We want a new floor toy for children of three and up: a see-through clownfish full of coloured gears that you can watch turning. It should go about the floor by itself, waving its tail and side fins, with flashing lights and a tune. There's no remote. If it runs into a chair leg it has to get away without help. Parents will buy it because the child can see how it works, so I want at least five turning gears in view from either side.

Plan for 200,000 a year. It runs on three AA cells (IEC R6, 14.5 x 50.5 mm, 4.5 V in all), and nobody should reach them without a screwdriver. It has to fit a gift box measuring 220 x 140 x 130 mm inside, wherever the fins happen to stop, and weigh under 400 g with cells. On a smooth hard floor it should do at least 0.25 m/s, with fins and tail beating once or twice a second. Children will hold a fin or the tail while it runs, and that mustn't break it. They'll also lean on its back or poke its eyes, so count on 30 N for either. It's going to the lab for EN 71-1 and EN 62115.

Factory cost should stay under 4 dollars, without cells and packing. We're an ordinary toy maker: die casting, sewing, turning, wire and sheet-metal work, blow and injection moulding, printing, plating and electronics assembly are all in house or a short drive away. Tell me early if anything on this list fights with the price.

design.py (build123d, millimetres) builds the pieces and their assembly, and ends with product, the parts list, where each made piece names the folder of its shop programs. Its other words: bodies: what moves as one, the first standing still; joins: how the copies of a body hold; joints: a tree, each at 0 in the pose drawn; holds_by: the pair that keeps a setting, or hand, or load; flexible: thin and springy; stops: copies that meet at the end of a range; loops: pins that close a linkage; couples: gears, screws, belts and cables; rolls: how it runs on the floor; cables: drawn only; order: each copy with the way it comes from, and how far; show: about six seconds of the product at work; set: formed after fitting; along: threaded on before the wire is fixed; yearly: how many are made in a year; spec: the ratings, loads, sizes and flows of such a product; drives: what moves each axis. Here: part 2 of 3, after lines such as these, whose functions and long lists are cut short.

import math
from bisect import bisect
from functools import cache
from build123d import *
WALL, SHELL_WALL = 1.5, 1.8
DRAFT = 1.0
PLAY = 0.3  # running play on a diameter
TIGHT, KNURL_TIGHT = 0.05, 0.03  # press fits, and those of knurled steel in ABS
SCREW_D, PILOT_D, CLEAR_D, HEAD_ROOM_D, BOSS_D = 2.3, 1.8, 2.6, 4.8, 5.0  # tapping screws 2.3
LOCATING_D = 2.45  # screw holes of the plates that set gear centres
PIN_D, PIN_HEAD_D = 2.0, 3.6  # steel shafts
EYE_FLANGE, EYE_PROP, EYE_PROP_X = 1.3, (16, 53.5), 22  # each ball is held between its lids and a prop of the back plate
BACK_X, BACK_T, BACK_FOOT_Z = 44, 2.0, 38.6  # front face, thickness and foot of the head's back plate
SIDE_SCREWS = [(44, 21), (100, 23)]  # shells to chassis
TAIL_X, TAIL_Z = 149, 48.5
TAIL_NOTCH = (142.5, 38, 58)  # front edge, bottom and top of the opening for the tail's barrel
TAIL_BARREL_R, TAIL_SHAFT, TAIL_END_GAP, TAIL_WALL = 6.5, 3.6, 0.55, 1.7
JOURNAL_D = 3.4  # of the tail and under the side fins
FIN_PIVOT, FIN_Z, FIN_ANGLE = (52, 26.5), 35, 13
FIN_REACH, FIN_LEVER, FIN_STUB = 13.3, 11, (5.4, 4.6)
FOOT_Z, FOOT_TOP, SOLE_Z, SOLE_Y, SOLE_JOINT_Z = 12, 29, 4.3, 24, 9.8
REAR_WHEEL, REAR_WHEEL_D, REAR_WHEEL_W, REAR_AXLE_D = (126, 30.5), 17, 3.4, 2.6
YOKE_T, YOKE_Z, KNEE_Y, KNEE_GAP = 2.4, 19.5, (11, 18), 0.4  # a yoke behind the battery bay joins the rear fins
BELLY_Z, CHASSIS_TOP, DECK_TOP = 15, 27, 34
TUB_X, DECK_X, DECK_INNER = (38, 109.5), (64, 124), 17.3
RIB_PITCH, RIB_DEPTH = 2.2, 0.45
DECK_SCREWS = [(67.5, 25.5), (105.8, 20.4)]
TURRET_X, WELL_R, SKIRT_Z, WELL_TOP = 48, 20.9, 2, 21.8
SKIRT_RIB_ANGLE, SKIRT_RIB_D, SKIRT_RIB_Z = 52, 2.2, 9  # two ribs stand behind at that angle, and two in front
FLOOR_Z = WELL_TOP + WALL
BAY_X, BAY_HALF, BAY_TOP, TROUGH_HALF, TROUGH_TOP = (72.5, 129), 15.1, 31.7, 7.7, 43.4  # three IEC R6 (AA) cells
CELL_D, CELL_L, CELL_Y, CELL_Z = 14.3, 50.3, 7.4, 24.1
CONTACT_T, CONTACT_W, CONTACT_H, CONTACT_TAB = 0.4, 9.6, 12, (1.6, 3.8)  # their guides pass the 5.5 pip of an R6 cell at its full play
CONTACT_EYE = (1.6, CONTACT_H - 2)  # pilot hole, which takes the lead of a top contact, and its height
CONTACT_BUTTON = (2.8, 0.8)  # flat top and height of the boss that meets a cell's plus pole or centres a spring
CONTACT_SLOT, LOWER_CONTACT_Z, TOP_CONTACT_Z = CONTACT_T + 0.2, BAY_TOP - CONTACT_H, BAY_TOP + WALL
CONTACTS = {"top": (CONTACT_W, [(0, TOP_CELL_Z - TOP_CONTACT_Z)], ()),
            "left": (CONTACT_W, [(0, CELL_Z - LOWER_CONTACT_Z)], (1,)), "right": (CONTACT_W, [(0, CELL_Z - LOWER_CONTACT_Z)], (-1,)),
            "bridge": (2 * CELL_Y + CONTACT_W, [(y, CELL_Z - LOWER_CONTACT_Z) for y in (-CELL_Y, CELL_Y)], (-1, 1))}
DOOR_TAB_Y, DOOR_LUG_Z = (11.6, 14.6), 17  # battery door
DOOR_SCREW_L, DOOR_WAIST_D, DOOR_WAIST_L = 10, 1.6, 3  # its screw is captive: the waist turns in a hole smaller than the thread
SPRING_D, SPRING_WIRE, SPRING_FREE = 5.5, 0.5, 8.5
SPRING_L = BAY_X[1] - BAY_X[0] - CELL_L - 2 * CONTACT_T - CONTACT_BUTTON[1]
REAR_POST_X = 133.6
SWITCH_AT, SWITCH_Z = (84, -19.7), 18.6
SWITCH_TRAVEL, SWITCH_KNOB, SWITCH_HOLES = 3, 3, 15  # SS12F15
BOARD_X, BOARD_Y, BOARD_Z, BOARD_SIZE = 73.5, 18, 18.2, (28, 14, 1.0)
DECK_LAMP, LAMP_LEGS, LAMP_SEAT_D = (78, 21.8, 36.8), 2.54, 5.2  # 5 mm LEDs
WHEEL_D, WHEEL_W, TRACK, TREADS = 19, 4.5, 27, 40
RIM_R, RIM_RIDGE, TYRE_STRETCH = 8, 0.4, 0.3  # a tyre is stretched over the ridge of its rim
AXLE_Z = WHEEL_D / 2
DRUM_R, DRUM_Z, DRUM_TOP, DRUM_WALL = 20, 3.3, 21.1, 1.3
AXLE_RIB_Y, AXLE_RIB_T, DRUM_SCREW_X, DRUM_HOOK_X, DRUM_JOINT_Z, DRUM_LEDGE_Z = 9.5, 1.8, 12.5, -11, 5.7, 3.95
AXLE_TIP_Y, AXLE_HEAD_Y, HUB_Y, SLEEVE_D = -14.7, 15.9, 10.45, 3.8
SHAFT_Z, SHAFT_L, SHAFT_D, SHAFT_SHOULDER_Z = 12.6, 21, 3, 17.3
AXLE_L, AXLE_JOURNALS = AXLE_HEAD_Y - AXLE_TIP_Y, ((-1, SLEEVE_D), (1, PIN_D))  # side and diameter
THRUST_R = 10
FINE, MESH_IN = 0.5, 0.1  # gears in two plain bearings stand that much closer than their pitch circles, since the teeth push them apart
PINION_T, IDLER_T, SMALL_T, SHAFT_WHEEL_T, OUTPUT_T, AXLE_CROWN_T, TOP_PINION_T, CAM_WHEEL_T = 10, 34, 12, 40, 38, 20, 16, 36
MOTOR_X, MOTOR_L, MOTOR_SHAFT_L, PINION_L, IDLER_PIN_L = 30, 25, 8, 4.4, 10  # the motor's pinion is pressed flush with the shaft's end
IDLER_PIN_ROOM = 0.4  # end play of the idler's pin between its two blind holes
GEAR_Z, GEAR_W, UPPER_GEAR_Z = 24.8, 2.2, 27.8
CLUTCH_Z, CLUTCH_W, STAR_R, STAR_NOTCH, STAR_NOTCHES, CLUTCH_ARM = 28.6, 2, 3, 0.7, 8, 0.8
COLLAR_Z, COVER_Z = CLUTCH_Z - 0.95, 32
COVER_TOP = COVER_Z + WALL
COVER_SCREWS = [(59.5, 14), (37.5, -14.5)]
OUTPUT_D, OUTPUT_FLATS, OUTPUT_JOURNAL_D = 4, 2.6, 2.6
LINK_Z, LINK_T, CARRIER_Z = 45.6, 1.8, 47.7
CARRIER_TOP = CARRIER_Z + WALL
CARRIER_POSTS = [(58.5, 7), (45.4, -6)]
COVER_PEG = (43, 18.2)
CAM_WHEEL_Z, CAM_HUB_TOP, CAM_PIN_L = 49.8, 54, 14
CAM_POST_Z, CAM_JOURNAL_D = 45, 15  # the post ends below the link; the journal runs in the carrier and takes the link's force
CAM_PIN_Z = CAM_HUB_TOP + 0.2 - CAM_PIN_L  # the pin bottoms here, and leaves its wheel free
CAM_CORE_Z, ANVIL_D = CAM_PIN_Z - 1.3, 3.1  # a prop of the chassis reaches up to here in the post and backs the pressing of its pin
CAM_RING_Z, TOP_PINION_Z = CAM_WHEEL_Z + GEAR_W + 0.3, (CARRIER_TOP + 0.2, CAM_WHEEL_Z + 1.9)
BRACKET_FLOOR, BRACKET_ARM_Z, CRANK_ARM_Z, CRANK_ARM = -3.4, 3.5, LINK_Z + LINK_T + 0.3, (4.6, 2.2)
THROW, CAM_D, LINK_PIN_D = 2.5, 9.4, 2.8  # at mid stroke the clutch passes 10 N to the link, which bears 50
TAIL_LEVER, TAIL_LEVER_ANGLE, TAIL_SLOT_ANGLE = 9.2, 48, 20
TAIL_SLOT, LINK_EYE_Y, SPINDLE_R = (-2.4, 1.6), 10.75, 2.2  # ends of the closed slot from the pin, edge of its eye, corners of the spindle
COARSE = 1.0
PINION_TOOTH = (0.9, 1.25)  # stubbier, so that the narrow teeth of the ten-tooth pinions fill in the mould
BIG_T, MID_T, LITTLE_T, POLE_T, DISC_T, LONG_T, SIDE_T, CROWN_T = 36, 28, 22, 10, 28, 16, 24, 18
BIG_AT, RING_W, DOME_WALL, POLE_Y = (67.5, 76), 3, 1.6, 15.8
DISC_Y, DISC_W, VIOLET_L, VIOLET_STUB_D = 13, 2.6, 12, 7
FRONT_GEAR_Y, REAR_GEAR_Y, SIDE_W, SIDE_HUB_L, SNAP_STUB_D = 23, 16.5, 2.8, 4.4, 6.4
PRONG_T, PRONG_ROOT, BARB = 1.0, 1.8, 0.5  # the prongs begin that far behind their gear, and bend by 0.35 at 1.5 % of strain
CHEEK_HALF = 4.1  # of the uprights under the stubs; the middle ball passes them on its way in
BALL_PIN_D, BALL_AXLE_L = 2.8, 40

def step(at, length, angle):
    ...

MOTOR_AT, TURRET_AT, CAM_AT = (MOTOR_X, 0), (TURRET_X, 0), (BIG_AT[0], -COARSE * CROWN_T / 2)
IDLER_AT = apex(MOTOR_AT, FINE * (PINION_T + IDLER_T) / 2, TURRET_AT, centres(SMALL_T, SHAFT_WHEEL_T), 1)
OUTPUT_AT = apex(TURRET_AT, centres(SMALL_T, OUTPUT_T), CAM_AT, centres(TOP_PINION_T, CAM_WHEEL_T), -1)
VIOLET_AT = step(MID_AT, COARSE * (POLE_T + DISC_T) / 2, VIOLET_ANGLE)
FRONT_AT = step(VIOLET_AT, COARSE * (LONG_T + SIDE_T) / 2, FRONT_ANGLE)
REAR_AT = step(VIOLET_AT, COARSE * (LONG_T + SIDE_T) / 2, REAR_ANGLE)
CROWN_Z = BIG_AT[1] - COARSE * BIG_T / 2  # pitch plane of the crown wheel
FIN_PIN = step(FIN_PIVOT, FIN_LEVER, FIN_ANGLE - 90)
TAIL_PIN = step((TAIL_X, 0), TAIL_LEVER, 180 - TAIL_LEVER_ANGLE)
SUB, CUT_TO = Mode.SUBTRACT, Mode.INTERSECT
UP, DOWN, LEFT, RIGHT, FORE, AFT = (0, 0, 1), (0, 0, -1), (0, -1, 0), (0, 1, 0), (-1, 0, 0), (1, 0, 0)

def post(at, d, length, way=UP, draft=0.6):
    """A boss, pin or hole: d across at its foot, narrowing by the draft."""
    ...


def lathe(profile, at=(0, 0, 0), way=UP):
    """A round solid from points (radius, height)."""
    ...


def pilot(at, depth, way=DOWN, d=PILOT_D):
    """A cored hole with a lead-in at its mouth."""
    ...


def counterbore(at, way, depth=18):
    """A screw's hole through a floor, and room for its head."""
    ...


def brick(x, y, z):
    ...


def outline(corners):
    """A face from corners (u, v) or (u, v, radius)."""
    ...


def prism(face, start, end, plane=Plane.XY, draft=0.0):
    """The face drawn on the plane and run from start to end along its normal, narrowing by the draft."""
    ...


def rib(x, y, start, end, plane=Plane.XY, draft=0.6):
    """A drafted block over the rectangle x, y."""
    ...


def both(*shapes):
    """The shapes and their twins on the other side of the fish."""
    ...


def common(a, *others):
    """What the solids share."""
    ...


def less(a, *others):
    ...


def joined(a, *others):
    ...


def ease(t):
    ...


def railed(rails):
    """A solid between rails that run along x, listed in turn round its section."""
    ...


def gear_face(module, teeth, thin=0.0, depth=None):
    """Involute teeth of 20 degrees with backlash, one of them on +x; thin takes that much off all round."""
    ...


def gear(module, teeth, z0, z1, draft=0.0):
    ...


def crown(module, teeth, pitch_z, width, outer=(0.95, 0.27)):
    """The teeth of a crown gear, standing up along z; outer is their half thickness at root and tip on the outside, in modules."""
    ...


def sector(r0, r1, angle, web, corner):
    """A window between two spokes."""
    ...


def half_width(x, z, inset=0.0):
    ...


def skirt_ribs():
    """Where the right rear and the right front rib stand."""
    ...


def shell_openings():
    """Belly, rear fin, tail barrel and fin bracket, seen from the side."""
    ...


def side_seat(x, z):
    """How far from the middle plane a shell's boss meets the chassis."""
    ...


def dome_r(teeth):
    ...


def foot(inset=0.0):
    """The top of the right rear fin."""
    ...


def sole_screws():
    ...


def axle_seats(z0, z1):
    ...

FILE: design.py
@cache
def make_rear_wheel():
    r, half, axle = REAR_WHEEL_D / 2, REAR_WHEEL_W / 2, REAR_AXLE_D / 2
    with BuildPart() as wheel:
        with BuildSketch(Plane.XZ):
            with BuildLine():
                Polyline((0, 4), (axle - 0.3, 4), (axle, 3.7), (axle, half + 0.2), (2.1, half + 0.2), (2.3, 0.7), (r - 1.8, 0.7), (r - 1.6, half),
                         (r - 0.7, half))
                ThreePointArc((r - 0.7, half), (r - 0.18, half * 0.6), (r, 0))
                mirror(about=Plane.XZ)
                Line((0, 4), (0, -4))
            make_face()
        revolve(axis=Axis.Z)
    return wheel.part


# ---------------------------------------------------------------- Chassis
def stations(x0, x1):
    count = round((x1 - x0) / RIB_PITCH * 4)
    return [x0 + (x1 - x0) * k / count for k in range(count + 1)]


def furrow(x):
    return RIB_DEPTH * math.sin(math.pi * (x - TUB_X[0]) / RIB_PITCH) ** 2


def tub_side(x, z, inset=0.0):
    """Half width of the chassis, which follows the shells."""
    least = 19.4 - inset * 0.8 + 0.05 * (z - BELLY_Z)
    free = half_width(x, z, SHELL_WALL + 0.7 + inset)
    return (free + least + math.hypot(free - least, 0.4)) / 2


def tub(inset=0.0, ribbed=False):
    levels = [BELLY_Z + min(inset, WALL), 17.5, 20, 23.5, CHASSIS_TOP + inset]
    rails = []
    for z in levels:
        back = min(inset, WALL) + 0.015 * (CHASSIS_TOP - z)
        xs = stations(*TUB_X) if ribbed else [TUB_X[0] + (TUB_X[1] - TUB_X[0]) * k / 12 for k in range(13)]
        squeeze = lambda x: x + back * (1 - 2 * (x - TUB_X[0]) / (TUB_X[1] - TUB_X[0]))
        rails.append([(squeeze(x), tub_side(squeeze(x), z, inset) - (furrow(x) if ribbed and z > BELLY_Z else 0), z) for x in xs])
    return railed(rails + [[(x, -y, z) for x, y, z in rail] for rail in rails[::-1]])


def bay(grow=0.0):
    """The room of the two lower cells, or a block that much larger."""
    return rib((BAY_X[0] - 0.2 - grow, BAY_X[1] + 0.2 + grow), (-BAY_HALF - grow, BAY_HALF + grow), BELLY_Z - 0.5, BAY_TOP + grow)


def trough(grow=0.0):
    """The room of the top cell, whose lips keep it down."""
    half = TROUGH_HALF + grow
    section = [(half, BAY_TOP - 1), (half - 0.12, TROUGH_TOP - 3.5 + grow * 0.6), (half - 2.2, TROUGH_TOP - 1.4 + grow), (half - 2.25, LINK_Z + 1)]
    ends = rib((BAY_X[0] + 1.4 - grow, BAY_X[1] - 1.4 + grow), (-12, 12), BAY_TOP - 2, LINK_Z + 2)
    return common(prism(section + [(-y, z) for y, z in section[::-1]], *BAY_X, Plane.YZ), ends)


def top_slot(end):
    """The slot of a top contact, the window for the cell's pole, and a notch for the lead."""
    x, way, half = BAY_X[end], 1 - 2 * end, CONTACT_W / 2 + 0.15
    cuts = (((x, x + way * CONTACT_SLOT), half, TOP_CONTACT_Z), ((x + way * 0.1, x + way * 2), half - 1, BAY_TOP - 1),
            ((x + way, x - way * 2), 2.5, TROUGH_TOP - 2))
    return [rib(sorted(span), (-y, y), z, LINK_Z + 3, draft=-0.6) for span, y, z in cuts]


def contact_guides(end, middle, width, z0, z1):
    """A pair of hooked ribs on an end wall of the bay, between which a contact plate slides."""
    x, way, half = BAY_X[end], 1 - 2 * end, width / 2 + 0.15
    hook = [(-0.6, half), (CONTACT_SLOT, half), (CONTACT_SLOT, half - 0.9), (1.6, half - 0.9), (1.6, half + 1), (-0.6, half + 1)]
    return [prism([(x + way * u, middle + side * v) for u, v in hook], z1, z0, draft=0.55) for side in (-1, 1)]


def side_boss(x, z):
    """A lug for a shell's screw; it runs down into the floor, so that it draws."""
    seat = side_seat(x, z)
    lug = joined(rib((x - 2.3, x + 2.3), (seat - 6.8, seat + 0.2), BELLY_Z + 0.5, z + 2.4),
                 rib((x - 4.8, x + 4.8), (seat - 1.4, seat + 4), BELLY_Z + 0.5, CHASSIS_TOP))
    return common(lug, tub(0.7))


def side_relief(x, z, length):
    """Room for a shell's boss; where it comes up to the rim, it opens through it."""
    seat, r = side_seat(x, z), HEAD_ROOM_D / 2 + 1.6
    room = post((x, seat, z), 2 * r, length, RIGHT, 0)
    return room if z + r < CHASSIS_TOP - 1 else joined(room, brick((x - 3, x + 3), (seat, seat + length), (z, CHASSIS_TOP + 0.5)))


def belly_slot(grow=0.0):
    """It cores the rear side lug from below."""
    x = SIDE_SCREWS[1][0]
    return rib((x - 1 - grow, x + 1 + grow), (18.2 - grow, 26), BELLY_Z - 1, BELLY_Z + 2 + grow, draft=DRAFT)


def shoulders(at, z0):
    """A post that guides the link and carries the carrier, with two ribs on which the link slides."""
    x, y = at
    return [post((x, y, z0), BOSS_D + (CARRIER_Z - z0) * 0.02, CARRIER_Z - z0, UP, 0.55),
            rib((x - 0.8, x + 0.8), (y - 4.4, y + 4.4), z0, LINK_Z - 0.1, draft=0.5)]


@cache
def make_chassis():
    (x0, x1), (sx, sy), outer_r = BAY_X, SWITCH_AT, WELL_R + WALL
    floor = BELLY_Z + WALL
    with BuildPart() as chassis:
        # Ribbed tub, with the posts and seats that stand in it
        add(tub(ribbed=True))
        add(tub(1.8), mode=SUB)
        posts = [post((x, y, CHASSIS_TOP + 1), BOSS_D, 13, DOWN, -1.2) for x, y in DECK_SCREWS]
        posts.append(post((*FIN_PIVOT, FIN_Z - 3.6), JOURNAL_D + 3, 16, DOWN, -1.2))
        inside = joined(tub(0.7), brick((40, 109), (-30, 30), (CHASSIS_TOP, 40)))
        add(both(*(common(p, inside) for p in posts), *(side_boss(x, z) for x, z in SIDE_SCREWS)))
        seats = [rib(sorted((sx + way * 8.7, sx + way * 11.4)), (sy - 4.2, -BAY_HALF - 0.5), floor - 0.5, SWITCH_Z + 3) for way in (-1, 1)]
        seats += [rib((x - 1.5, x + 1.5), (BAY_HALF + 0.5, BOARD_Y + 2.4), floor - 0.5, CHASSIS_TOP - 1) for x in (BOARD_X, BOARD_X + BOARD_SIZE[0])]
        add([common(seat, inside) for seat in seats])
        add([brick((sx - 10, sx + 10), (sy - 3, sy + 3), (SWITCH_Z, SWITCH_Z + 4)),
             brick((sx - 8.6, sx + 8.6), (sy - 2.95, sy + 2.95), (floor, SWITCH_Z + 1))], mode=SUB)
        add(rib((BOARD_X - 0.2, BOARD_X + BOARD_SIZE[0] + 0.2), (BOARD_Y - 0.15, BOARD_Y + BOARD_SIZE[2] + 0.15), BOARD_Z, CHASSIS_TOP, draft=-0.6),
            mode=SUB)
        add(brick((sx - 4.7, sx + 4.7), (sy - 2.7, sy + 2.7), (BELLY_Z - 1, floor + 0.5)), mode=SUB)
        # Skirt and turret well; its ceiling is the floor of the gearbox
        add(post((*TURRET_AT, FLOOR_Z), 2 * outer_r + 0.4, 6, UP, 0), mode=SUB)
        add(lathe([(0, SKIRT_Z), (outer_r - 0.2, SKIRT_Z), (outer_r + 0.1, SKIRT_Z + 0.4), (outer_r + 0.3, BELLY_Z), (outer_r + 0.15, FLOOR_Z),
                   (0, FLOOR_Z)], (*TURRET_AT, 0)))
        add(both(*(post((*at, BELLY_Z), SKIRT_RIB_D, BELLY_Z - SKIRT_RIB_Z, DOWN) for at in skirt_ribs())))
        add(post((*CAM_AT, floor - 0.5), ANVIL_D, CAM_CORE_Z - 0.1 - (floor - 0.5)))
        add(post((*TURRET_AT, SKIRT_Z - 1), 2 * WELL_R + 0.45, WELL_TOP - SKIRT_Z + 1), mode=SUB)
        add([post((*at, FLOOR_Z), d, GEAR_Z - 0.2 - FLOOR_Z) for at, d in ((TURRET_AT, SHAFT_D + 2.6), (IDLER_AT, 4.6), (OUTPUT_AT, 4.6))])
        add([post((*at, FLOOR_Z), BOSS_D, COVER_Z - FLOOR_Z) for at in COVER_SCREWS])
        add([post((*COVER_PEG, FLOOR_Z), 3.4, COVER_Z - FLOOR_Z), post((*COVER_PEG, COVER_Z), 2, WALL)])
        add([pilot((*TURRET_AT, WELL_TOP), 4, UP, SHAFT_D + 0.2), pilot((*IDLER_AT, GEAR_Z - 0.2), 1.8 + IDLER_PIN_ROOM, DOWN, PIN_D + 0.1),
             pilot((*OUTPUT_AT, GEAR_Z - 0.2), 1.8, DOWN, OUTPUT_JOURNAL_D + 0.2), *(pilot((*at, COVER_Z), 8) for at in COVER_SCREWS)], mode=SUB)
        # Battery bay for three IEC R6 cells
        block = ((x0 - 0.2 - WALL, x1 + 0.2 + WALL), (-BAY_HALF - WALL, BAY_HALF + WALL))
        add([rib(*block, BELLY_Z, BAY_TOP + WALL), common(trough(1.4), brick((x0, x1), (-10, 10), (BAY_TOP, TROUGH_TOP)))])
        add([rib(x, (-TROUGH_HALF - 1.5, TROUGH_HALF + 1.5), BAY_TOP + 0.5, LINK_Z - 0.1) for x in ((x0 - 1.5, x0 + 2), (x1 - 2, x1 + 1.5))])
        add(brick((TURRET_X + outer_r - 1.1, x0 - 1), (-8, 8), (BELLY_Z, FLOOR_Z)))
        add([bay(), trough()], mode=SUB)
        low = LOWER_CONTACT_Z
        add(contact_guides(0, 0, 2 * CELL_Y + CONTACT_W, low, BAY_TOP + 0.2) + both(*contact_guides(1, CELL_Y, CONTACT_W, low, BAY_TOP + 0.2)))
        add(top_slot(0) + top_slot(1), mode=SUB)
        edge = CELL_Y + CONTACT_W / 2
        tab_ways = [brick(x, (edge - CONTACT_TAB[0] - 0.15, edge + 0.15), (BAY_TOP - 0.5, BAY_TOP + 2))
                    for x in ((x0, x0 + CONTACT_SLOT), (x1 - CONTACT_SLOT, x1))]
        add(both(*tab_ways, rib((x0 - 0.35 - WALL, x0), (DOOR_TAB_Y[0] - 0.25, DOOR_TAB_Y[1] + 0.25), BELLY_Z - 1, floor + 2.3)), mode=SUB)
        # Stern, which takes the door's screw below and the carrier's post above
        add(brick((x1, x1 + 3), (-5.3, 5.3), (BELLY_Z - 1, DOOR_LUG_Z + WALL)), mode=SUB)
        stern = [(x1 + 0.8, -11), (x1 + 4, -10.4, 2), (REAR_POST_X + 4, -4.5, 2), (REAR_POST_X + 4, 4.5, 2), (x1 + 4, 10.4, 2), (x1 + 0.8, 11)]
        add([prism(stern, CHASSIS_TOP, DOOR_LUG_Z + WALL, draft=DRAFT), *shoulders((REAR_POST_X, 0), CHASSIS_TOP - 0.5)])
        pocket = [(x1 + 1.8, 4.9), (x1 + 6.3, 4.9, 0.4), (x1 + 3.4, 8.8, 0.6), (x1 + 1.8, 9.2)]
        add(both(prism(pocket, CHASSIS_TOP + 0.1, DOOR_LUG_Z + 2 * WALL, draft=DRAFT)), mode=SUB)
        add([pilot((REAR_POST_X, 0, DOOR_LUG_Z + WALL), 12, UP), pilot((REAR_POST_X, 0, CARRIER_Z), 12)], mode=SUB)
        # Holes of the posts and the side lugs
        add(both(belly_slot()), mode=SUB)
        add(both(*(pilot((x, y, CHASSIS_TOP + 1), 7.3) for x, y in DECK_SCREWS), pilot((*FIN_PIVOT, FIN_Z - 3.6), 7, DOWN, JOURNAL_D + PLAY + 0.1)),
            mode=SUB)
        for x, z in SIDE_SCREWS:
            add(both(side_relief(x, z, 5), pilot((x, side_seat(x, z), z), 5.3, LEFT)), mode=SUB)
    return chassis.part


def deck_side(x):
    return max(tub_side(x, CHASSIS_TOP), half_width(x, FOOT_TOP + 1.6, SHELL_WALL + 0.5) * ease((x - 104) / 8))


def deck_strip(x0, x1, rim_z):
    """One side of the ribbed deck."""
    def rail(share, z, out=0.0, ripple=(0, 0)):
        return [(x, DECK_INNER + (deck_side(x) - DECK_INNER) * share + out - ripple[0] * furrow(x),
                 z - ripple[1] * furrow(x)) for x in stations(x0, x1)]

    lean = 0.03 * (CHASSIS_TOP - rim_z)
    return railed([rail(1, rim_z, lean, (1, 0)), rail(1, 29.8, -0.1, (1, 0)), rail(0.82, 32.2, 0, (0.7, 0.7)), rail(0.45, 33.4, 0, (0, 1)),
                   rail(0, DECK_TOP), rail(0, DECK_TOP - WALL), rail(0.4, 31.7), rail(0.82, 30.6, -1.2), rail(1, 29.2, -1.8),
                   rail(1, rim_z, -1.7 + lean * 1.6)])


def under_fins():
    """The slant at which the rear fins' tops end toward the belly."""
    return prism([(0, 0), (SOLE_Y - 0.2, 0), (SOLE_Y - 0.2, FOOT_Z), (DECK_INNER, 20), (11.5, CHASSIS_TOP), (0, CHASSIS_TOP)], 100, 150, Plane.YZ)


def yoke():
    """The right half of the beam from fin to fin. It lies on the stern and passes behind its post;
    under load its knee bears on the stern's side and under the shell's edge, and a web leads on into the fin."""
    fore, back = BAY_X[1] + 2.3, REAR_POST_X + 3
    span = (fore, fore + YOKE_T)
    end = [(x, half_width(x, FOOT_TOP + 1, SHELL_WALL + 0.5)) for x in span]
    plan = [(back, -1), (back, 4.8), (fore, KNEE_Y[0]), *end, (span[1], 12.5), (back + YOKE_T, 5.8, 2), (back + YOKE_T, -1)]
    under_shell = prism(shell_openings()[0], -1, 45, Plane.XZ, 0.6).mirror(Plane.XZ).moved(Pos(0, 0, -KNEE_GAP))
    return [prism(plan, CHASSIS_TOP, DECK_TOP, draft=0.6), common(rib(span, KNEE_Y, CHASSIS_TOP, DECK_TOP), under_shell),
            rib(span, KNEE_Y, CHASSIS_TOP, YOKE_Z), common(rib((fore + 0.2, fore + 1.9), (KNEE_Y[1] - 1, 34), FOOT_TOP, YOKE_Z + 0.2), foot(0.7))]


@cache
def make_deck():
    """The ribbed top of the chassis, in one piece with the orange tops of both rear fins."""
    (lx, ly, lz), (sx, sy), x1 = DECK_LAMP, SWITCH_AT, BAY_X[1]
    step_x, axle_z = TUB_X[1] + 0.3, REAR_WHEEL_D / 2
    with BuildPart() as side:
        add(foot())
        bosses = [post((*at, SOLE_JOINT_Z), BOSS_D - 0.4, 22, UP, -1.2) for at in sole_screws()]
        seats = axle_seats(FOOT_TOP, axle_z + 1.5)
        inboard = [(x, deck_side(x) - 0.9) for x in (105, 110, 115, 120, DECK_X[1] - 0.5)]
        inboard += [(DECK_X[1] - 0.5, DECK_INNER), (x1 + 2.2, DECK_INNER), (x1 + 2.2, 0), (105, 0)]
        add([prism(inboard, 0, 40), under_fins()], mode=SUB)
        add([deck_strip(DECK_X[0], step_x, CHASSIS_TOP), deck_strip(step_x, step_x + 3, FOOT_Z), deck_strip(step_x + 3, DECK_X[1], 21)])
        add([foot(1.8), prism([(step_x - 1, FOOT_Z - 1), (step_x + 0.3, FOOT_Z - 1), (step_x, CHASSIS_TOP), (step_x - 1, CHASSIS_TOP)], -25.5, -15,
                              Plane.XZ)], mode=SUB)
        within = joined(foot(0.7), brick((100, 150), (20, 40), (0, FOOT_Z)))
        add([common(f, within) for f in bosses + seats] + yoke())
        add(brick((DECK_X[0] - 1, 75), (DECK_INNER - 1, 21.6), (CHASSIS_TOP, 40)), mode=SUB)  # the leads come up here
        add([post((x, y, CHASSIS_TOP + 1), HEAD_ROOM_D + 2.2, 4.4, UP, -0.6) for x, y in DECK_SCREWS])
        add([counterbore((x, y, CHASSIS_TOP + 1), UP, depth=8) for x, y in DECK_SCREWS], mode=SUB)
        # Lamp holder, and the ribbed fence beside it
        holder = [(ly - 3.9, 32.6), (ly + 3.9, 32), (ly + 3.8, lz + 3.8, 3.5), (ly - 3.8, lz + 3.8, 3.5)]
        add(common(prism(holder, lx - 1, lx + 4, Plane.YZ), rib((lx, lx + 2.3), (0, 40), 31, 42)))
        add(post((lx - 1, ly, lz), LAMP_SEAT_D, 5, AFT, 0), mode=SUB)
        add([rib((71.3, lx + 0.5), (27, 28.4), 31, 40), *(post((72.3 + RIB_PITCH * k, 28.1, 31), 1.6, 9) for k in range(3))])
        add([pilot((*at, SOLE_JOINT_Z), 5.2, UP) for at in sole_screws()], mode=SUB)
    with BuildPart() as deck:
        add(both(side.part))
        with BuildSketch(Plane.XY.offset(CHASSIS_TOP)):
            add(outline([(x1 + 2.5, -12.5), (x1 + 4, -12.5), (REAR_POST_X + 4.8, -5), (REAR_POST_X + 4.8, 5), (x1 + 4, 12.5), (x1 + 2.5, 12.5)]))
            with Locations((REAR_POST_X - 1, 0)):
                Rectangle(8, 9.6, mode=SUB)
        extrude(amount=WALL)
        for x in (sx - SWITCH_HOLES / 2, sx + SWITCH_HOLES / 2):  # legs hold the switch down, and their pegs enter its screw holes
            add([rib((x - 1.2, x + 1.2), (sy - 2.3, sy + 2.3), 32.6, SWITCH_Z + 0.5), post((x, sy, SWITCH_Z + 0.5), 1.6, 0.8, DOWN, 8)])
    return deck.part


@cache
def make_door():
    (x0, x1), top = BAY_X, BELLY_Z + WALL
    with BuildPart() as door:
        with BuildSketch(Plane.XY.offset(BELLY_Z)):
            with Locations(((x0 + x1) / 2, 0)):
                RectangleRounded(x1 - x0, 2 * BAY_HALF - 0.5, 0.6)
        extrude(amount=WALL)
        add(both(brick((x0 - 3.6, x0 + 2), DOOR_TAB_Y, (top + 0.1, top + 2)), brick((x0, x0 + 2), DOOR_TAB_Y, (top - 0.5, top + 0.5))))
        lug = [(x1 - 1.6, -5), (REAR_POST_X + 3.6, -5, 3.5), (REAR_POST_X + 3.6, 5, 3.5), (x1 - 1.6, 5)]
        add([prism(lug, DOOR_LUG_Z, DOOR_LUG_Z + WALL), brick((x1 - 1.6, x1), (-5, 5), (top - 0.5, DOOR_LUG_Z + 0.5))])
        with Locations((REAR_POST_X, 0, DOOR_LUG_Z + WALL)):
            Hole((DOOR_WAIST_D + PLAY) / 2)
    return door.part


@cache
def make_slider():
    with BuildPart() as slider:
        with BuildSketch():
            RectangleRounded(13.4, 5.6, 0.6)
        extrude(amount=1.4)
        add(rib((-2.7, 2.7), (-2.55, 2.55), 0, -3.8, draft=DRAFT))
        with Locations(*((x, 0, -3.8) for x in (-1.2, 0, 1.2))):
            Cylinder(0.3, 6, rotation=(90, 0, 0), mode=SUB)
        socket = (-SWITCH_KNOB / 2 - 0.1, SWITCH_KNOB / 2 + 0.1)
        add(brick(socket, socket, (-2.3, 2)), mode=SUB)
    return slider.part


def contact_outline(kind):
    width, _, tabs = CONTACTS[kind]
    half, inner, top = width / 2, width / 2 - CONTACT_TAB[0], CONTACT_H + CONTACT_TAB[1]
    shoulder = lambda s: [(s * half, top, 0.4), (s * inner, top, 0.4), (s * inner, CONTACT_H, 0.2)] if s in tabs else [(s * half, CONTACT_H, 0.4)]
    return [(-half, 0, 0.8), (half, 0, 0.8), *shoulder(1), *shoulder(-1)[::-1]]


def contact_blank(kind):
    """A contact plate as it leaves the die; z points at the cells."""
    r, high = CONTACT_BUTTON[0] / 2, CONTACT_BUTTON[1]
    buttons = lambda z: [lathe([(0, 0), (r + high, 0), (r, high), (0, high)], (*at, z)) for at in CONTACTS[kind][1]]
    with BuildPart() as plate:
        with BuildSketch():
            add(outline(contact_outline(kind)))
            with Locations((0, CONTACT_EYE[1])):
                Circle(CONTACT_EYE[0] / 2, mode=SUB)
        extrude(amount=CONTACT_T)
        add(buttons(CONTACT_T))
        add(buttons(0), mode=SUB)
    return plate.part


def set_contact(kind):
    """A lower plate in its place: its tabs have passed through the bay's roof and are bent over the wall."""
    blank, radius, knee = contact_blank(kind), 0.2, CONTACT_H + WALL - 0.1
    fold, arc = Axis((0, knee, -radius), (-1, 0, 0)), (radius + CONTACT_T / 2) * math.pi / 2
    beyond = lambda y: brick((-20, 20), (y, 20), (-1, 2))
    with BuildPart() as plate:
        add(less(blank, beyond(knee)))
        add([Solid.revolve(stump, 90, fold) for stump in plate.faces().filter_by(Axis.Y).group_by(Axis.Y)[-1]])
        add(common(blank, beyond(knee + arc)).moved(Pos(0, -arc)).rotate(fold, 90))
    return plate.part


def make_top_contact():
    return contact_blank("top")


def make_left_contact():
    return set_contact("left")


def make_right_contact():
    return set_contact("right")


def make_bridge_contact():
    return set_contact("bridge")


def make_spring():
    with BuildPart() as spring:
        with BuildSketch():
            Circle(SPRING_D / 2)
            Circle(SPRING_D / 2 - SPRING_WIRE, mode=SUB)
        extrude(amount=SPRING_L)
    return spring.part


def make_board():
    with BuildPart() as board:
        with BuildSketch():
            Rectangle(*BOARD_SIZE[:2], align=Align.MIN)
        extrude(amount=BOARD_SIZE[2])
    return board.part


# ---------------------------------------------------------------- Turret
@cache
def make_drum():
    ceiling, r, hub_z = DRUM_TOP - DRUM_WALL, (SHAFT_D + 0.2) / 2, SHAFT_SHOULDER_Z + 0.2
    with BuildPart() as drum:
        with BuildSketch(Plane.XZ):
            Polygon((r, hub_z + 0.2), (r + 0.2, hub_z), (r + 1.2, hub_z), (r + 1.3, ceiling), (DRUM_R - DRUM_WALL - 0.2, ceiling),
                    (DRUM_R - DRUM_WALL, DRUM_Z), (DRUM_R, DRUM_Z), (DRUM_R - 0.2, DRUM_TOP - 0.6), (DRUM_R - 0.8, DRUM_TOP), (THRUST_R + 0.8, DRUM_TOP),
                    (THRUST_R + 0.6, WELL_TOP - 0.05), (THRUST_R - 0.6, WELL_TOP - 0.05), (THRUST_R - 0.8, DRUM_TOP), (r, DRUM_TOP), align=None)
        revolve(axis=Axis.Z)
        add(both(rib((-4.5, 4.5), (AXLE_RIB_Y - AXLE_RIB_T / 2, AXLE_RIB_Y + AXLE_RIB_T / 2), ceiling, AXLE_Z - 2.5)))
        for side, d in AXLE_JOURNALS:
            j = d / 2 + 0.1
            slot = [(-j - 0.1, 6), (j + 0.1, 6), (j, AXLE_Z + j, j - 0.1), (-j, AXLE_Z + j, j - 0.1)]
            add(prism(slot, -side * (AXLE_RIB_Y - 2), -side * (AXLE_RIB_Y + 2), Plane.XZ), mode=SUB)
        add(post((DRUM_SCREW_X, 0, ceiling), BOSS_D + 0.2, ceiling - DRUM_JOINT_Z, DOWN))
        add(pilot((DRUM_SCREW_X, 0, DRUM_JOINT_Z), 12, UP), mode=SUB)
        x = DRUM_HOOK_X
        hook = [(x + 0.85, ceiling), (x + 0.65, 2.4), (x - 0.4, 2.4), (x - 1.55, 3.6), (x - 1.55, DRUM_LEDGE_Z), (x - 0.7, DRUM_LEDGE_Z),
                (x - 0.55, ceiling)]
        add(common(prism(hook, -4, 4, Plane.XZ), rib((x - 3, x + 3), (-2.6, 2.6), ceiling, 2)))
        add(brick((x - 2.2, x - 0.55), (-2.7, 2.7), (ceiling - 0.001, DRUM_TOP + 1)), mode=SUB)
    return drum.part

@cache
def make_drum_cover():
    bottom, x = DRUM_Z - DRUM_WALL, DRUM_HOOK_X
    with BuildPart() as cover:
        with BuildSketch(Plane.XY.offset(bottom)):
            Circle(DRUM_R)
        extrude(amount=DRUM_WALL)
        chamfer(cover.edges().sort_by(Axis.Z)[0], 0.4)
        with BuildSketch(Plane.XY.offset(DRUM_Z)):
            Circle(DRUM_R - DRUM_WALL - 0.15)
            Circle(DRUM_R - DRUM_WALL - 1.3, mode=SUB)
            Rectangle(2 * DRUM_R, 18, mode=CUT_TO)
        extrude(amount=1.2)
        with BuildSketch(Plane.XY.offset(bottom)):
            with Locations((0, -TRACK / 2), (0, TRACK / 2)):
                SlotOverall(19.8, WHEEL_W + 3.9)
        extrude(amount=-0.5)
        add(both(rib((-3, 3), (AXLE_RIB_Y - 0.8, AXLE_RIB_Y + 0.7), DRUM_Z, AXLE_Z - 2.6)))
        add([rib((0.1 - d / 2, d / 2 - 0.1), (side * (AXLE_RIB_Y - 0.7), side * (AXLE_RIB_Y + 0.6)), AXLE_Z - 2.6, AXLE_Z - d / 2 - 0.1)
             for side, d in AXLE_JOURNALS])
        add([post((DRUM_SCREW_X, 0, DRUM_Z), HEAD_ROOM_D + 2.4, DRUM_JOINT_Z - DRUM_Z), rib((x - 4.2, x + 3.2), (-4.2, 4.2), DRUM_Z, 5.3)])
        add([counterbore((DRUM_SCREW_X, 0, DRUM_JOINT_Z), DOWN, depth=5), brick((x - 3, x + 2), (-3, 3), (0, 4)),
             brick((x - 0.8, x + 2), (-3, 3), (0, 6))], mode=SUB)
        with BuildSketch(Plane.XY.offset(bottom - 1)):
            with Locations((0, -TRACK / 2), (0, TRACK / 2)):
                SlotOverall(17.6, WHEEL_W + 1.7)
        extrude(amount=DRUM_WALL + 1.5, mode=SUB)
    return cover.part


def rim_seat(less_by=0.0):
    """Points (radius, height) across a rim, over the ridge that keeps its tyre on."""
    r = RIM_R - less_by
    return [(r, -0.9), (r + RIM_RIDGE, -0.4), (r + RIM_RIDGE, 0.4), (r, 0.9)]


def wheel_blank():
    """z runs outward from the wheel's middle plane."""
    r, half, hub = RIM_R, WHEEL_W / 2, HUB_Y - TRACK / 2
    with BuildPart() as wheel:
        with BuildSketch(Plane.XZ):
            Polygon((0, hub), (2.3, hub), (2.4, -0.7), (r - 1.4, -0.7), (r - 1.3, -half), (r - 0.3, -half), (r, 0.3 - half), *rim_seat(),
                    (r, half - 0.3), (r - 0.3, half), (r - 1.3, half), (r - 1.4, 0.7), (2.4, 0.7), (2.3, half), (0, half), align=None)
        revolve(axis=Axis.Z)
    return wheel.part


def make_drive_wheel():
    with BuildPart() as wheel:
        add(wheel_blank())
        add(pilot((0, 0, HUB_Y - TRACK / 2), -AXLE_TIP_Y - HUB_Y, UP, PIN_D - KNURL_TIGHT), mode=SUB)
    return wheel.part


def make_loose_wheel():
    with BuildPart() as wheel:
        add(wheel_blank())
        add(bore(HUB_Y - TRACK / 2, WHEEL_W / 2, PIN_D + PLAY), mode=SUB)
    return wheel.part


def make_tyre():
    r, inner, half = WHEEL_D / 2, RIM_R - TYRE_STRETCH / 2, WHEEL_W / 2
    with BuildPart() as tyre:
        with BuildSketch(Plane.XZ):
            Polygon((inner, -half), (r - 0.5, -half), (r, 0.5 - half), (r, half - 0.5), (r - 0.5, half), (inner, half),
                    *rim_seat(TYRE_STRETCH / 2)[::-1], align=None)
        revolve(axis=Axis.Z)
        with BuildSketch():
            with PolarLocations(r + 0.15, TREADS):
                Rectangle(0.6, 0.6, rotation=45)
        extrude(amount=half, both=True, mode=SUB)
    return tyre.part


def bore(z0, z1, d):
    """A hole right through, with a lead-in at both ends."""
    r = d / 2
    return lathe([(0, z0 - 0.1), (r + 0.3, z0 - 0.1), (r, z0 + 0.2), (r, z1 - 0.2), (r + 0.3, z1 + 0.1), (0, z1 + 0.1)])


@cache
def make_axle_crown():
    """z runs from the pitch plane toward the pinion. The shoulder bears on the drum's rib, and the sleeve runs in it."""
    pitch, j, web = FINE * PINION_T / 2, SLEEVE_D / 2, -1.3 * FINE
    end, shoulder = pitch - HUB_Y, pitch - AXLE_RIB_Y + AXLE_RIB_T / 2
    with BuildPart() as wheel:
        add(lathe([(0, end), (j, end), (j, shoulder), (j + 0.8, shoulder), (j + 0.85, -2), (6, -2), (6, web), (0, web)]))
        add(crown(FINE, AXLE_CROWN_T, 0, 1.1, (1.4, 0.15)))
        add(bore(end, web, PIN_D - TIGHT), mode=SUB)
    return wheel.part


@cache
def make_pinion():
    with BuildPart() as pinion:
        add(prism(gear_face(FINE, PINION_T, depth=PINION_TOOTH), 0, PINION_L))
        add(bore(0, PINION_L, PIN_D - TIGHT), mode=SUB)
    return pinion.part


def pin_profile(length, head=0.0):
    """A steel pin from its tip up, with or without a head."""
    r = PIN_D / 2
    top = [(r, length), (head / 2 - 0.2, length), (head / 2, length + 0.2), (head / 2, length + 0.6), (head / 2 - 0.2, length + 0.8),
           (0, length + 0.8)] if head else [(r, length - 0.25), (r - 0.25, length), (0, length)]
    return [(0, 0), (r - 0.25, 0), (r, 0.25), *top]


def shaft_profile():
    """The turret's shaft: a pin with a thick middle."""
    r, points, (low, high) = PIN_D / 2, pin_profile(SHAFT_L), (SHAFT_SHOULDER_Z - SHAFT_Z, GEAR_Z - SHAFT_Z)
    j = SHAFT_D / 2
    return [*points[:3], (r, low), (j - 0.1, low), (j, low + 0.1), (j, high - 0.1), (j - 0.1, high), (r, high), *points[3:]]


def steel_pin(points):
    with BuildPart() as pin:
        with BuildSketch(Plane.XZ):
            Polygon(*points, align=None)
        revolve(axis=Axis.Z)
    return pin.part


def make_axle():
    return steel_pin(pin_profile(AXLE_L, PIN_HEAD_D))


def make_turret_shaft():
    return steel_pin(shaft_profile())


def make_cam_pin():
    return steel_pin(pin_profile(CAM_PIN_L, PIN_HEAD_D))


# ---------------------------------------------------------------- Gearbox
@cache
def make_idler():
    top = UPPER_GEAR_Z + GEAR_W
    with BuildPart() as idler:
        add([gear(FINE, SMALL_T, GEAR_Z, UPPER_GEAR_Z), gear(FINE, IDLER_T, UPPER_GEAR_Z, top), post((0, 0, top), 4.2, 0.4)])
        add(bore(GEAR_Z, top + 0.4, PIN_D + 0.2), mode=SUB)
    return idler.part


@cache
def make_shaft_wheel():
    with BuildPart() as wheel:
        add([post((0, 0, GEAR_Z + 0.3), SHAFT_D + 2.2, 0.3, DOWN), gear(FINE, SHAFT_WHEEL_T, GEAR_Z + 0.3, GEAR_Z + 0.3 + GEAR_W),
             gear(FINE, SMALL_T, GEAR_Z + 0.3 + GEAR_W, COVER_Z - 1.4)])
        add(bore(GEAR_Z, COVER_Z - 1.4, PIN_D - TIGHT), mode=SUB)
    return wheel.part


def flats(z0, z1, less_by=0.0):
    r = (OUTPUT_D - 0.5 - less_by) / 2
    return common(post((0, 0, z0), 2 * r, z1 - z0, UP, 0), brick((-3, 3), ((less_by - OUTPUT_FLATS) / 2, (OUTPUT_FLATS - less_by) / 2), (z0 - 1, z1 + 1)))


@cache
def make_output_shaft():
    """It rises through the carrier; the output gear sits on its collar, round the star."""
    j, collar, shoulder = OUTPUT_JOURNAL_D / 2, CLUTCH_Z - 0.1, COVER_Z - 0.3
    with BuildPart() as shaft:
        add(lathe([(0, GEAR_Z - 1.8), (j - 0.3, GEAR_Z - 1.8), (j, GEAR_Z - 1.5), (j, GEAR_Z - 0.1), (1.7, GEAR_Z - 0.1), (1.75, COLLAR_Z),
                   (STAR_R + 0.8, COLLAR_Z), (STAR_R + 0.8, collar), (2.2, collar), (2.2, shoulder), (OUTPUT_D / 2 - 0.01, shoulder),
                   (OUTPUT_D / 2 - 0.18, TOP_PINION_Z[0]), (0, TOP_PINION_Z[0])]))
        with BuildSketch(Plane.XY.offset(collar)):
            Circle(STAR_R)
            with PolarLocations(STAR_R - STAR_NOTCH + 1, STAR_NOTCHES):
                RegularPolygon(1, 4, mode=SUB)
        extrude(amount=2.9)
        add(flats(*TOP_PINION_Z))
    return shaft.part


@cache
def make_output_gear():
    """Two spokes centre it on the star, and two arms spring their noses into the notches."""
    rim, inner, nose = FINE * OUTPUT_T / 2 - 1.9, STAR_R + 0.3, STAR_R - STAR_NOTCH + 0.08
    foot = inner - nose
    arm = outline([(rim, inner), (rim, inner + CLUTCH_ARM), (-foot, inner + CLUTCH_ARM, 0.3), (-foot, inner), (0, nose, 0.25), (foot, inner)])
    with BuildPart() as wheel:
        add(gear(FINE, OUTPUT_T, CLUTCH_Z, CLUTCH_Z + CLUTCH_W))
        with BuildSketch(Plane.XY.offset(CLUTCH_Z)):
            Circle(rim)
            Rectangle(2 * rim + 1, 3.4, mode=SUB)
            Circle(STAR_R + 0.1)
            add([arm, arm.rotate(Axis.Z, 180)], mode=SUB)
        extrude(amount=CLUTCH_W, mode=SUB)
    return wheel.part


@cache
def make_top_pinion():
    z0, z1 = TOP_PINION_Z
    with BuildPart() as pinion:
        add(gear(FINE, TOP_PINION_T, z0, z1))
        add(flats(z0 - 1, z1 + 1, TIGHT), mode=SUB)
    return pinion.part


@cache
def make_cam_wheel():
    """From below: eccentric for the link, journal for the carrier, spur teeth, and crown teeth for the large ball."""
    ring_z, r, j, foot = CAM_RING_Z, COARSE * CROWN_T / 2, CAM_JOURNAL_D / 2, CAM_POST_Z + 0.1
    with BuildPart() as wheel:
        add([post((0, 0, foot), 4.2, 1, UP, 0), post((0, THROW, LINK_Z + 0.1), CAM_D, LINK_T + 0.5, UP, -0.5)])
        add(lathe([(0, CARRIER_Z), (j - 0.2, CARRIER_Z), (j, CARRIER_Z + 0.2), (j, CAM_WHEEL_Z), (0, CAM_WHEEL_Z)]))
        add([gear(FINE, CAM_WHEEL_T, CAM_WHEEL_Z, ring_z), post((0, 0, ring_z), 2 * r + 2.2, CROWN_Z - 1.2 - ring_z)])
        add(lathe([(2.4, CARRIER_TOP), (j - 1.5, CARRIER_TOP), (j - 1.4, CAM_WHEEL_Z + 0.7), (r - 2.4, CAM_WHEEL_Z + WALL), (r - 2.3, ring_z + 1.3),
                   (r - 0.5, ring_z + 1.5), (r - 0.4, CROWN_Z), (0, CROWN_Z), (0, CAM_HUB_TOP), (2.3, CAM_HUB_TOP)]), mode=SUB)
        add(crown(COARSE, CROWN_T, CROWN_Z, 1.25))
        add([bore(foot, CAM_HUB_TOP, PIN_D + 0.2), post((0, THROW + 1.6, LINK_Z - 1), 3.8, CARRIER_Z - LINK_Z + 1)], mode=SUB)
    return wheel.part


def motor_outline(grow=0.0):
    """A 130 frame: 20 across, 15 over its flats."""
    r, x = 10 + grow, 7.5 + grow
    y = math.sqrt(r * r - x * x)
    return Face(Wire([Edge.make_line((x, -y), (x, y)), Edge.make_three_point_arc((x, y), (0, r), (-x, y)),
                      Edge.make_line((-x, y), (-x, -y)), Edge.make_three_point_arc((-x, -y), (0, -r), (x, -y))]))


@cache
def make_gearbox_cover():
    r = WELL_R + 1.3
    motor = Plane((*MOTOR_AT, 0))
    with BuildPart() as cover:
        with BuildSketch(Plane.XY.offset(COVER_Z)):
            with Locations(TURRET_AT):
                Circle(r)
            with Locations(CAM_AT):
                Circle(3.1)
        extrude(amount=WALL, taper=DRAFT)
        with BuildSketch(Plane.XY.offset(COVER_Z)):
            with Locations(TURRET_AT):
                Circle(r - 0.2)
                Circle(r - 1.4, mode=SUB)
            with Locations(MOTOR_AT):
                Rectangle(12, 9, mode=SUB)
            with Locations(OUTPUT_AT):  # it keeps the output gear on its star
                Circle(STAR_R + 1.6)
                Circle(STAR_R + 0.4, mode=SUB)
        extrude(amount=-1.1)
        add(prism(motor_outline(1.4), COVER_Z, COVER_TOP + 7, motor, DRAFT))
        add(prism(motor_outline(-TIGHT / 2), COVER_TOP, COVER_TOP + 3, motor), mode=SUB)
        add(prism(motor_outline(0.2), COVER_TOP + 8, COVER_TOP + 3, motor, 2), mode=SUB)
        add([post((*IDLER_AT, COVER_Z), 4.6, 1.4, DOWN), post((*TURRET_AT, COVER_Z), 8.6, 1.1, DOWN),
             post((*CAM_AT, COVER_TOP), 6, CAM_POST_Z - COVER_TOP)])
        add([*shoulders(CARRIER_POSTS[0], COVER_TOP), shoulders(CARRIER_POSTS[1], COVER_TOP)[0]])
        holes = [(MOTOR_AT, 6.2), (TURRET_AT, PIN_D + 0.2), (OUTPUT_AT, OUTPUT_D + 0.2), (COVER_PEG, 2.15), *((at, LOCATING_D) for at in COVER_SCREWS)]
        add([post((*at, COVER_Z - 2), d, 4, UP, 0) for at, d in holes], mode=SUB)
        add([post((*TURRET_AT, COVER_TOP - 0.8), 6.4, 2, UP, 0), pilot((*IDLER_AT, COVER_Z - 1.4), 2.2, UP, PIN_D + 0.1),
             pilot((*CAM_AT, CAM_POST_Z), CAM_POST_Z - CAM_PIN_Z, DOWN, PIN_D - KNURL_TIGHT),
             lathe([(0, COVER_Z - 2), (1.95, COVER_Z - 2), (1.9, COVER_Z), (1.5, COVER_Z + 0.6), (1.43, CAM_CORE_Z), (0, CAM_CORE_Z)], (*CAM_AT, 0)),
             *(pilot((*at, CARRIER_Z), 12) for at in CARRIER_POSTS)], mode=SUB)
    return cover.part


# ---------------------------------------------------------------- Fin and tail drive
@cache
def make_link():
    """The flat slide that the eccentric moves fore and aft."""
    (fx, fy), (cx, cy), (tx, ty) = FIN_PIN, CAM_AT, TAIL_PIN
    front, yoke = fx - 3.7, cx + CAM_D / 2 + 2.6
    slot_way, relief = 90 + TAIL_SLOT_ANGLE, SPINDLE_R + 0.25
    rear = TAIL_X - THROW - relief
    with BuildPart() as link:
        with BuildSketch(Plane.XY.offset(LINK_Z)):
            eye = [(rear, -2, 1), (rear, relief, relief - 0.05), (tx + 5.5, relief, 1.2), (tx + 2.5, LINK_EYE_Y, 2.4), (tx - 9, LINK_EYE_Y), (tx - 12, 8.6)]
            add(outline([(front, -20, 1.5), (yoke, -20, 3), (yoke, -7, 1), (yoke + 4, -5.2), (REAR_POST_X + 7.3, -5.2, 2), *eye,
                         (yoke, 8.6, 2), (cx - 1, 13, 2), (fx + 4, 20, 1.5), (front, 20, 1.5)]))
            with Locations((cx, cy)):
                SlotCenterToCenter(2 * THROW + 1, CAM_D + PLAY, rotation=90, mode=SUB)
            with Locations((fx, fy + 0.3), (fx, -fy - 0.3)):
                SlotCenterToCenter(2, LINK_PIN_D + 0.2, rotation=90, mode=SUB)
            with Locations(CARRIER_POSTS[0], (REAR_POST_X, 0)):
                SlotCenterToCenter(2 * THROW + 0.4, BOSS_D + PLAY, mode=SUB)
            with Locations((OUTPUT_AT[0] - 2, OUTPUT_AT[1])):
                SlotCenterToCenter(2 * THROW + 4, OUTPUT_D + PLAY, mode=SUB)
            with Locations(step(TAIL_PIN, sum(TAIL_SLOT) / 2, slot_way)):
                SlotCenterToCenter(TAIL_SLOT[1] - TAIL_SLOT[0], LINK_PIN_D + 0.2, rotation=slot_way, mode=SUB)
        extrude(amount=LINK_T)
    return link.part


@cache
def make_fin_bracket():
    """z = 0 is the height of the fin's screw; the stub points along +y."""
    (wide, high), j, k = FIN_STUB, LINK_PIN_D / 2, JOURNAL_D / 2
    floor, top = BRACKET_FLOOR, CARRIER_Z - 0.2 - FIN_Z
    with BuildPart() as bracket:
        add(lathe([(0, floor - 4), (k - 0.3, floor - 4), (k, floor - 3.7), (k, floor), (2.6, floor), (2.42, top), (j, top), (j, top + 2.2),
                   (j - 0.3, top + 2.5), (0, top + 2.5)]))
        with BuildSketch(Plane.XY.offset(floor)):
            Circle(7.2)
            Rectangle(20, 10, align=(Align.CENTER, Align.MIN), mode=CUT_TO)
        extrude(amount=WALL)
        add(common(lathe([(5.9, floor + 1), (7.2, floor + 1), (7.1, 3.2), (6, 3.2)]), rib((-9, 9), (0.05, 9), floor, 4)))
        add(common(prism([(-wide / 2, -high / 2), (wide / 2, -high / 2), (wide / 2 - 0.06, high / 2), (0.06 - wide / 2, high / 2)], -FIN_REACH, -5,
                         Plane.XZ), rib((-5, 5), (5, FIN_REACH + 0.02), -3, 3)))
        add(rib((-1.2, 1.2), (0, 5.5), floor + 1, high / 2))
        with BuildSketch(Plane.XY.offset(BRACKET_ARM_Z)):
            with Locations((0, -FIN_LEVER / 2 - 0.5)):
                SlotCenterToCenter(FIN_LEVER - 1, 4.2, rotation=90)
        extrude(amount=2.2)
        foot, under, pin_top = BRACKET_ARM_Z + 1.7, LINK_Z - 0.4 - FIN_Z, LINK_Z + LINK_T - FIN_Z
        add(lathe([(0, foot), (1.85, foot), (1.75, under), (j, under), (j, pin_top - 0.3), (j - 0.3, pin_top), (0, pin_top)], (0, -FIN_LEVER, 0)))
        add(rib((-1.2, 1.2), (-FIN_LEVER, 0), foot, under))
        add(pilot((0, FIN_REACH, 0), 6, LEFT), mode=SUB)
    return bracket.part


@cache
def make_tail_crank():
    """The tail's spindle, square where the tail's halves clamp it, with the arm that the link moves."""
    (_, low, high), j, half = TAIL_NOTCH, JOURNAL_D / 2, TAIL_SHAFT / 2
    ends = ((low + TAIL_END_GAP, DOWN), (high - TAIL_END_GAP, UP))
    arm_z, pin = CRANK_ARM_Z, step((0, 0), TAIL_LEVER, 180 - TAIL_LEVER_ANGLE)
    with BuildPart() as crank:
        lower, upper = (rib((-half - 0.08, half + 0.08), (-half - 0.08, half + 0.08), arm_z, z) for z, _ in ends)
        add([common(lower, post((0, 0, arm_z), 2 * SPINDLE_R, 12, DOWN)), upper])  # the link passes the rounded corners
        for z, way in ends:
            add(lathe([(0, 0), (j, 0), (j, 2.5), (j - 0.3, 2.8), (0, 2.8)], (0, 0, z), way))
        with BuildSketch(Plane.XY.offset(arm_z)):
            with Locations((pin[0] / 2, pin[1] / 2)):
                SlotCenterToCenter(TAIL_LEVER, CRANK_ARM[0], rotation=-TAIL_LEVER_ANGLE)
        extrude(amount=CRANK_ARM[1])
        add(lathe([(0, 0), (LINK_PIN_D / 2, 0), (LINK_PIN_D / 2, 2.1), (LINK_PIN_D / 2 - 0.3, 2.4), (0, 2.4)], (*pin, arm_z), DOWN))
    return crank.part


# ---------------------------------------------------------------- Carrier and display gears
STUBS = [(FRONT_AT, FRONT_GEAR_Y - PRONG_ROOT, True), (VIOLET_AT, DISC_Y - 0.3, False),
         (REAR_AT, REAR_GEAR_Y - PRONG_ROOT, True)]  # place, face of the upright, split or plain


def stub_cheek(at):
    """The upright that carries a stub, seen from the side."""
    (x, z), half = at, CHEEK_HALF
    return [(x - half - 0.3, CARRIER_Z), (x + half + 0.3, CARRIER_Z), (x + half, z + 3.8, 3.7), (x - half, z + 3.8, 3.7)]


def prongs(x, y, z):
    """Two springy prongs, whose barbs stand out only the way they bend, and between their roots a rib on which the gear's hub bears."""
    r, face = SNAP_STUB_D / 2, y + PRONG_ROOT
    end, gap = face + SIDE_HUB_L + 0.2, r - PRONG_T
    barb = [(0, end), (r, end), (r, end + 0.5), (r - 0.9, end + 1.7), (0, end + 1.7)]
    pin = joined(post((x, y - 0.5, z), 2 * r, end - y + 0.6, RIGHT, 0), *(lathe(barb, (x + way * BARB, 0, z), RIGHT) for way in (-1, 1)))
    slit = [(x - gap, y, 0.6), (x + gap, y, 0.6), (x + gap, end + 3), (x - gap, end + 3)]
    return [less(pin, *(prism(slit, z, z + way * 4, draft=-0.6) for way in (-1, 1))),
            *(rib((x - 0.6, x + 0.6), (y - 1, face - 0.3), z, z + way * 3.6) for way in (-1, 1))]


def stub(at, y, split):
    x, z = at
    section = [(y - 1.9, CARRIER_Z), (y - 0.2, CARRIER_Z), (y, z), (y - 0.1, z + 5), (y - 1.6, z + 5)]
    parts = [common(prism(stub_cheek(at), -30, 0, Plane.XZ), prism(section, x - 6, x + 6, Plane.YZ))]
    parts.append(common(rib((x - 0.7, x + 0.7), (0, y - 1), CARRIER_TOP - 0.5, z + 3),
                        prism([(y - 1, CARRIER_Z), (y - 1, z + 2.5), (y - 2, z + 2.5), (y - (2.1 if y > 20 else 7), CARRIER_Z)], x - 2, x + 2, Plane.YZ)))
    if split:
        return parts + prongs(x, y, z)
    r, end = VIOLET_STUB_D / 2, DISC_Y + VIOLET_L + 1.9
    pin = lathe([(0, y - 0.5), (r, y - 0.5), (r, end - 0.5), (r - 0.5, end - 0.06), (0, end)], (x, 0, z), RIGHT)
    return parts + [less(pin, rib((x - 1.4, x + 1.4), (y + 0.6, end - 2.2), z - 4, z + 1.4, draft=DRAFT))]


@cache
def make_carrier():
    (px, py), (front_y, mid_y, rear_y) = FIN_PIVOT, (y - 0.2 for _, y, _ in STUBS)
    rear, half, stop_x = REAR_AT[0], CHEEK_HALF + 0.3, BACK_X + BACK_T + 0.1
    side = [(41.5, 11, 2), (px - 4, front_y, 1), (px - 3.3, py + 3.3, 3), (px + 3.3, py + 3.3, 3), (px + 4.5, front_y, 1), (79.5, front_y),
            (79.5, mid_y), (rear - half, mid_y), (rear - half, rear_y), (rear + half, rear_y), (rear + half, mid_y),
            (128, mid_y, 1), (128, 4.2), (REAR_POST_X + 3.6, 3.7, 3.3)]
    with BuildPart() as carrier:
        with BuildSketch(Plane.XY.offset(CARRIER_Z)):
            add(outline(side + [(p[0], -p[1], *p[2:]) for p in side[::-1]]))
            with Locations(CAM_AT):
                Circle(CAM_JOURNAL_D / 2 + 0.1, mode=SUB)
            with Locations(OUTPUT_AT):
                Circle(OUTPUT_D / 2 - 0.06, mode=SUB)
            with Locations((px, py), (px, -py)):
                Circle((LINK_PIN_D + PLAY) / 2, mode=SUB)
            with Locations(*CARRIER_POSTS):
                Circle(LOCATING_D / 2, mode=SUB)
            with Locations((REAR_POST_X, 0)):
                SlotOverall(CLEAR_D + 0.6, CLEAR_D, mode=SUB)
        extrude(amount=WALL)
        add(both(rib((79.5, 127), (mid_y - 1.6, mid_y - 0.2), CARRIER_Z, CARRIER_Z - 4.5)))
        add([rib((x - 0.6, x + 0.6), (-mid_y + 1.5, mid_y - 1.5), CARRIER_TOP, CARRIER_TOP + 2) for x in (80.5, VIOLET_AT[0], rear)])
        # The head's back plate stops on these ribs, right behind the props of the eyes
        add(both(rib((stop_x, stop_x + 5), (EYE_PROP[0] - 0.7, EYE_PROP[0] + 0.7), CARRIER_TOP, CARRIER_TOP + 3)))
        add(both(*(part for at, y, split in STUBS for part in stub(at, y, split))))
    return carrier.part


def windows(r0, r1, web, corner, z0, z1):
    window = prism(sector(r0, r1, 84, web, corner), z0, z1)
    return [window.rotate(Axis.Z, angle) for angle in (60, 180, 300)]


@cache
def make_side_gear():
    """The lime and blue gears; z runs outward."""
    rim, r = COARSE * (SIDE_T / 2 - 1.25) - 1.2, (SNAP_STUB_D + PLAY) / 2
    with BuildPart() as wheel:
        add(gear(COARSE, SIDE_T, 0, SIDE_W))
        with BuildSketch(Plane.XY.offset(SIDE_W)):
            Circle(rim)
        extrude(amount=-1.2, mode=SUB)
        add(post((0, 0, 1), SNAP_STUB_D + 3, SIDE_HUB_L - 1))
        add(lathe([(0, 0), (r + 0.15, 0), (r, 0.2), (r + 0.04, SIDE_HUB_L), (0, SIDE_HUB_L)]), mode=SUB)  # the barbs catch on its square outer edge
        add(windows(5, rim - 0.3, 3.4, 1.4, -1, 3), mode=SUB)
    return wheel.part


@cache
def make_violet_gear():
    with BuildPart() as wheel:
        add([gear(COARSE, DISC_T, 0, DISC_W), gear(COARSE, LONG_T, DISC_W, VIOLET_L, 0.55)])
        add(lathe([(5.1, -1), (11.4, -1), (11.4, 1.1), (5.1, 1.1)]), mode=SUB)
        r = (VIOLET_STUB_D + PLAY) / 2
        add(lathe([(0, -1), (r + 0.4, -0.1), (r, 0.3), (r, 3), (r + 0.09, VIOLET_L + 1), (0, VIOLET_L + 1)]), mode=SUB)
        add(windows(9.4, 11.2, 9, 0.6, -1, DISC_W + 1), mode=SUB)
    return wheel.part


def dome(teeth, inset=0.0):
    """Half a ball, standing on the face of its toothed ring."""
    r, foot = dome_r(teeth) - inset, RING_W / 2
    arc = Edge.make_three_point_arc((r, 0, foot), (r * 0.7071, 0, foot + r * 0.7071), (0, 0, foot + r))
    sides = Wire.make_polygon([(0, 0, foot + r), (0, 0, -bool(inset)), (r + 0.05 * inset, 0, -bool(inset)), (r, 0, foot)], False)
    return Solid.revolve(Face(Wire([arc, *sides.edges()])), 360, Axis.Z)


def dome_windows(teeth):
    """Petals between the spokes of a dome; each ends on a sill above the rim."""
    r, count = dome_r(teeth), 6 if teeth > LITTLE_T else 5
    inner, web, sill, half = 6.3 if teeth == MID_T else 0.42 * r + 0.3, 0.13 * r + 0.8, RING_W / 2 + 0.17 * r, math.pi / count
    wide = lambda x: x * math.tan(half) - web / 2 / math.cos(half)
    plan = [(inner, -wide(inner), 0.5), (r + 1, -wide(r + 1)), (r + 1, wide(r + 1)), (inner, wide(inner), 0.5)]
    w = wide(r * math.cos(half * 0.7))
    window = common(prism(plan, sill - 1, 20, draft=-0.7), prism([(-w, sill, 0.22 * r), (w, sill, 0.22 * r), (w + 0.5, 21), (-w - 0.5, 21)], 0, r + 2, Plane.YZ))
    return [window.rotate(Axis.Z, 360 * (k + 0.5) / count) for k in range(count)]


def ball_half(teeth, toothed):
    """An openwork dome. The toothed one has the ring, in which the rim of the plain one sits, keyed; the shells keep the two together."""
    r, pole = dome_r(teeth), RING_W / 2 + dome_r(teeth)
    geared = teeth == MID_T
    with BuildPart() as half:
        add(dome(teeth))
        if toothed:
            add(gear(COARSE, teeth, -RING_W / 2, RING_W / 2))
            add(pilot((0, 0, -RING_W / 2), RING_W / 2, UP, 2 * r + PLAY), mode=SUB)
        if geared:
            add(gear(COARSE, POLE_T, pole - 2.6, POLE_Y, 0.55))
        add(dome(teeth, DOME_WALL), mode=SUB)
        if toothed:  # two keys
            add([brick((way * (r - 1), way * (r + 0.4)), (-1, 1), (-1.1, 0)) for way in (-1, 1)])
        else:
            add(brick((-r - 1, r + 1), (-1.15, 1.15), (-1, 1.3)), mode=SUB)
        hub_top = POLE_Y if geared else pole
        if not geared:
            add(post((0, 0, pole), BALL_PIN_D + 2.9, 3, DOWN))
        add(bore(pole - (DOME_WALL + 0.2 if geared else 3), hub_top, (PIN_D if geared else BALL_PIN_D) + PLAY), mode=SUB)
        add(dome_windows(teeth), mode=SUB)
    return half.part


def make_big_ring():
    return ball_half(BIG_T, True)


def make_big_dome():
    return ball_half(BIG_T, False)


def make_mid_ring():
    return ball_half(MID_T, True)
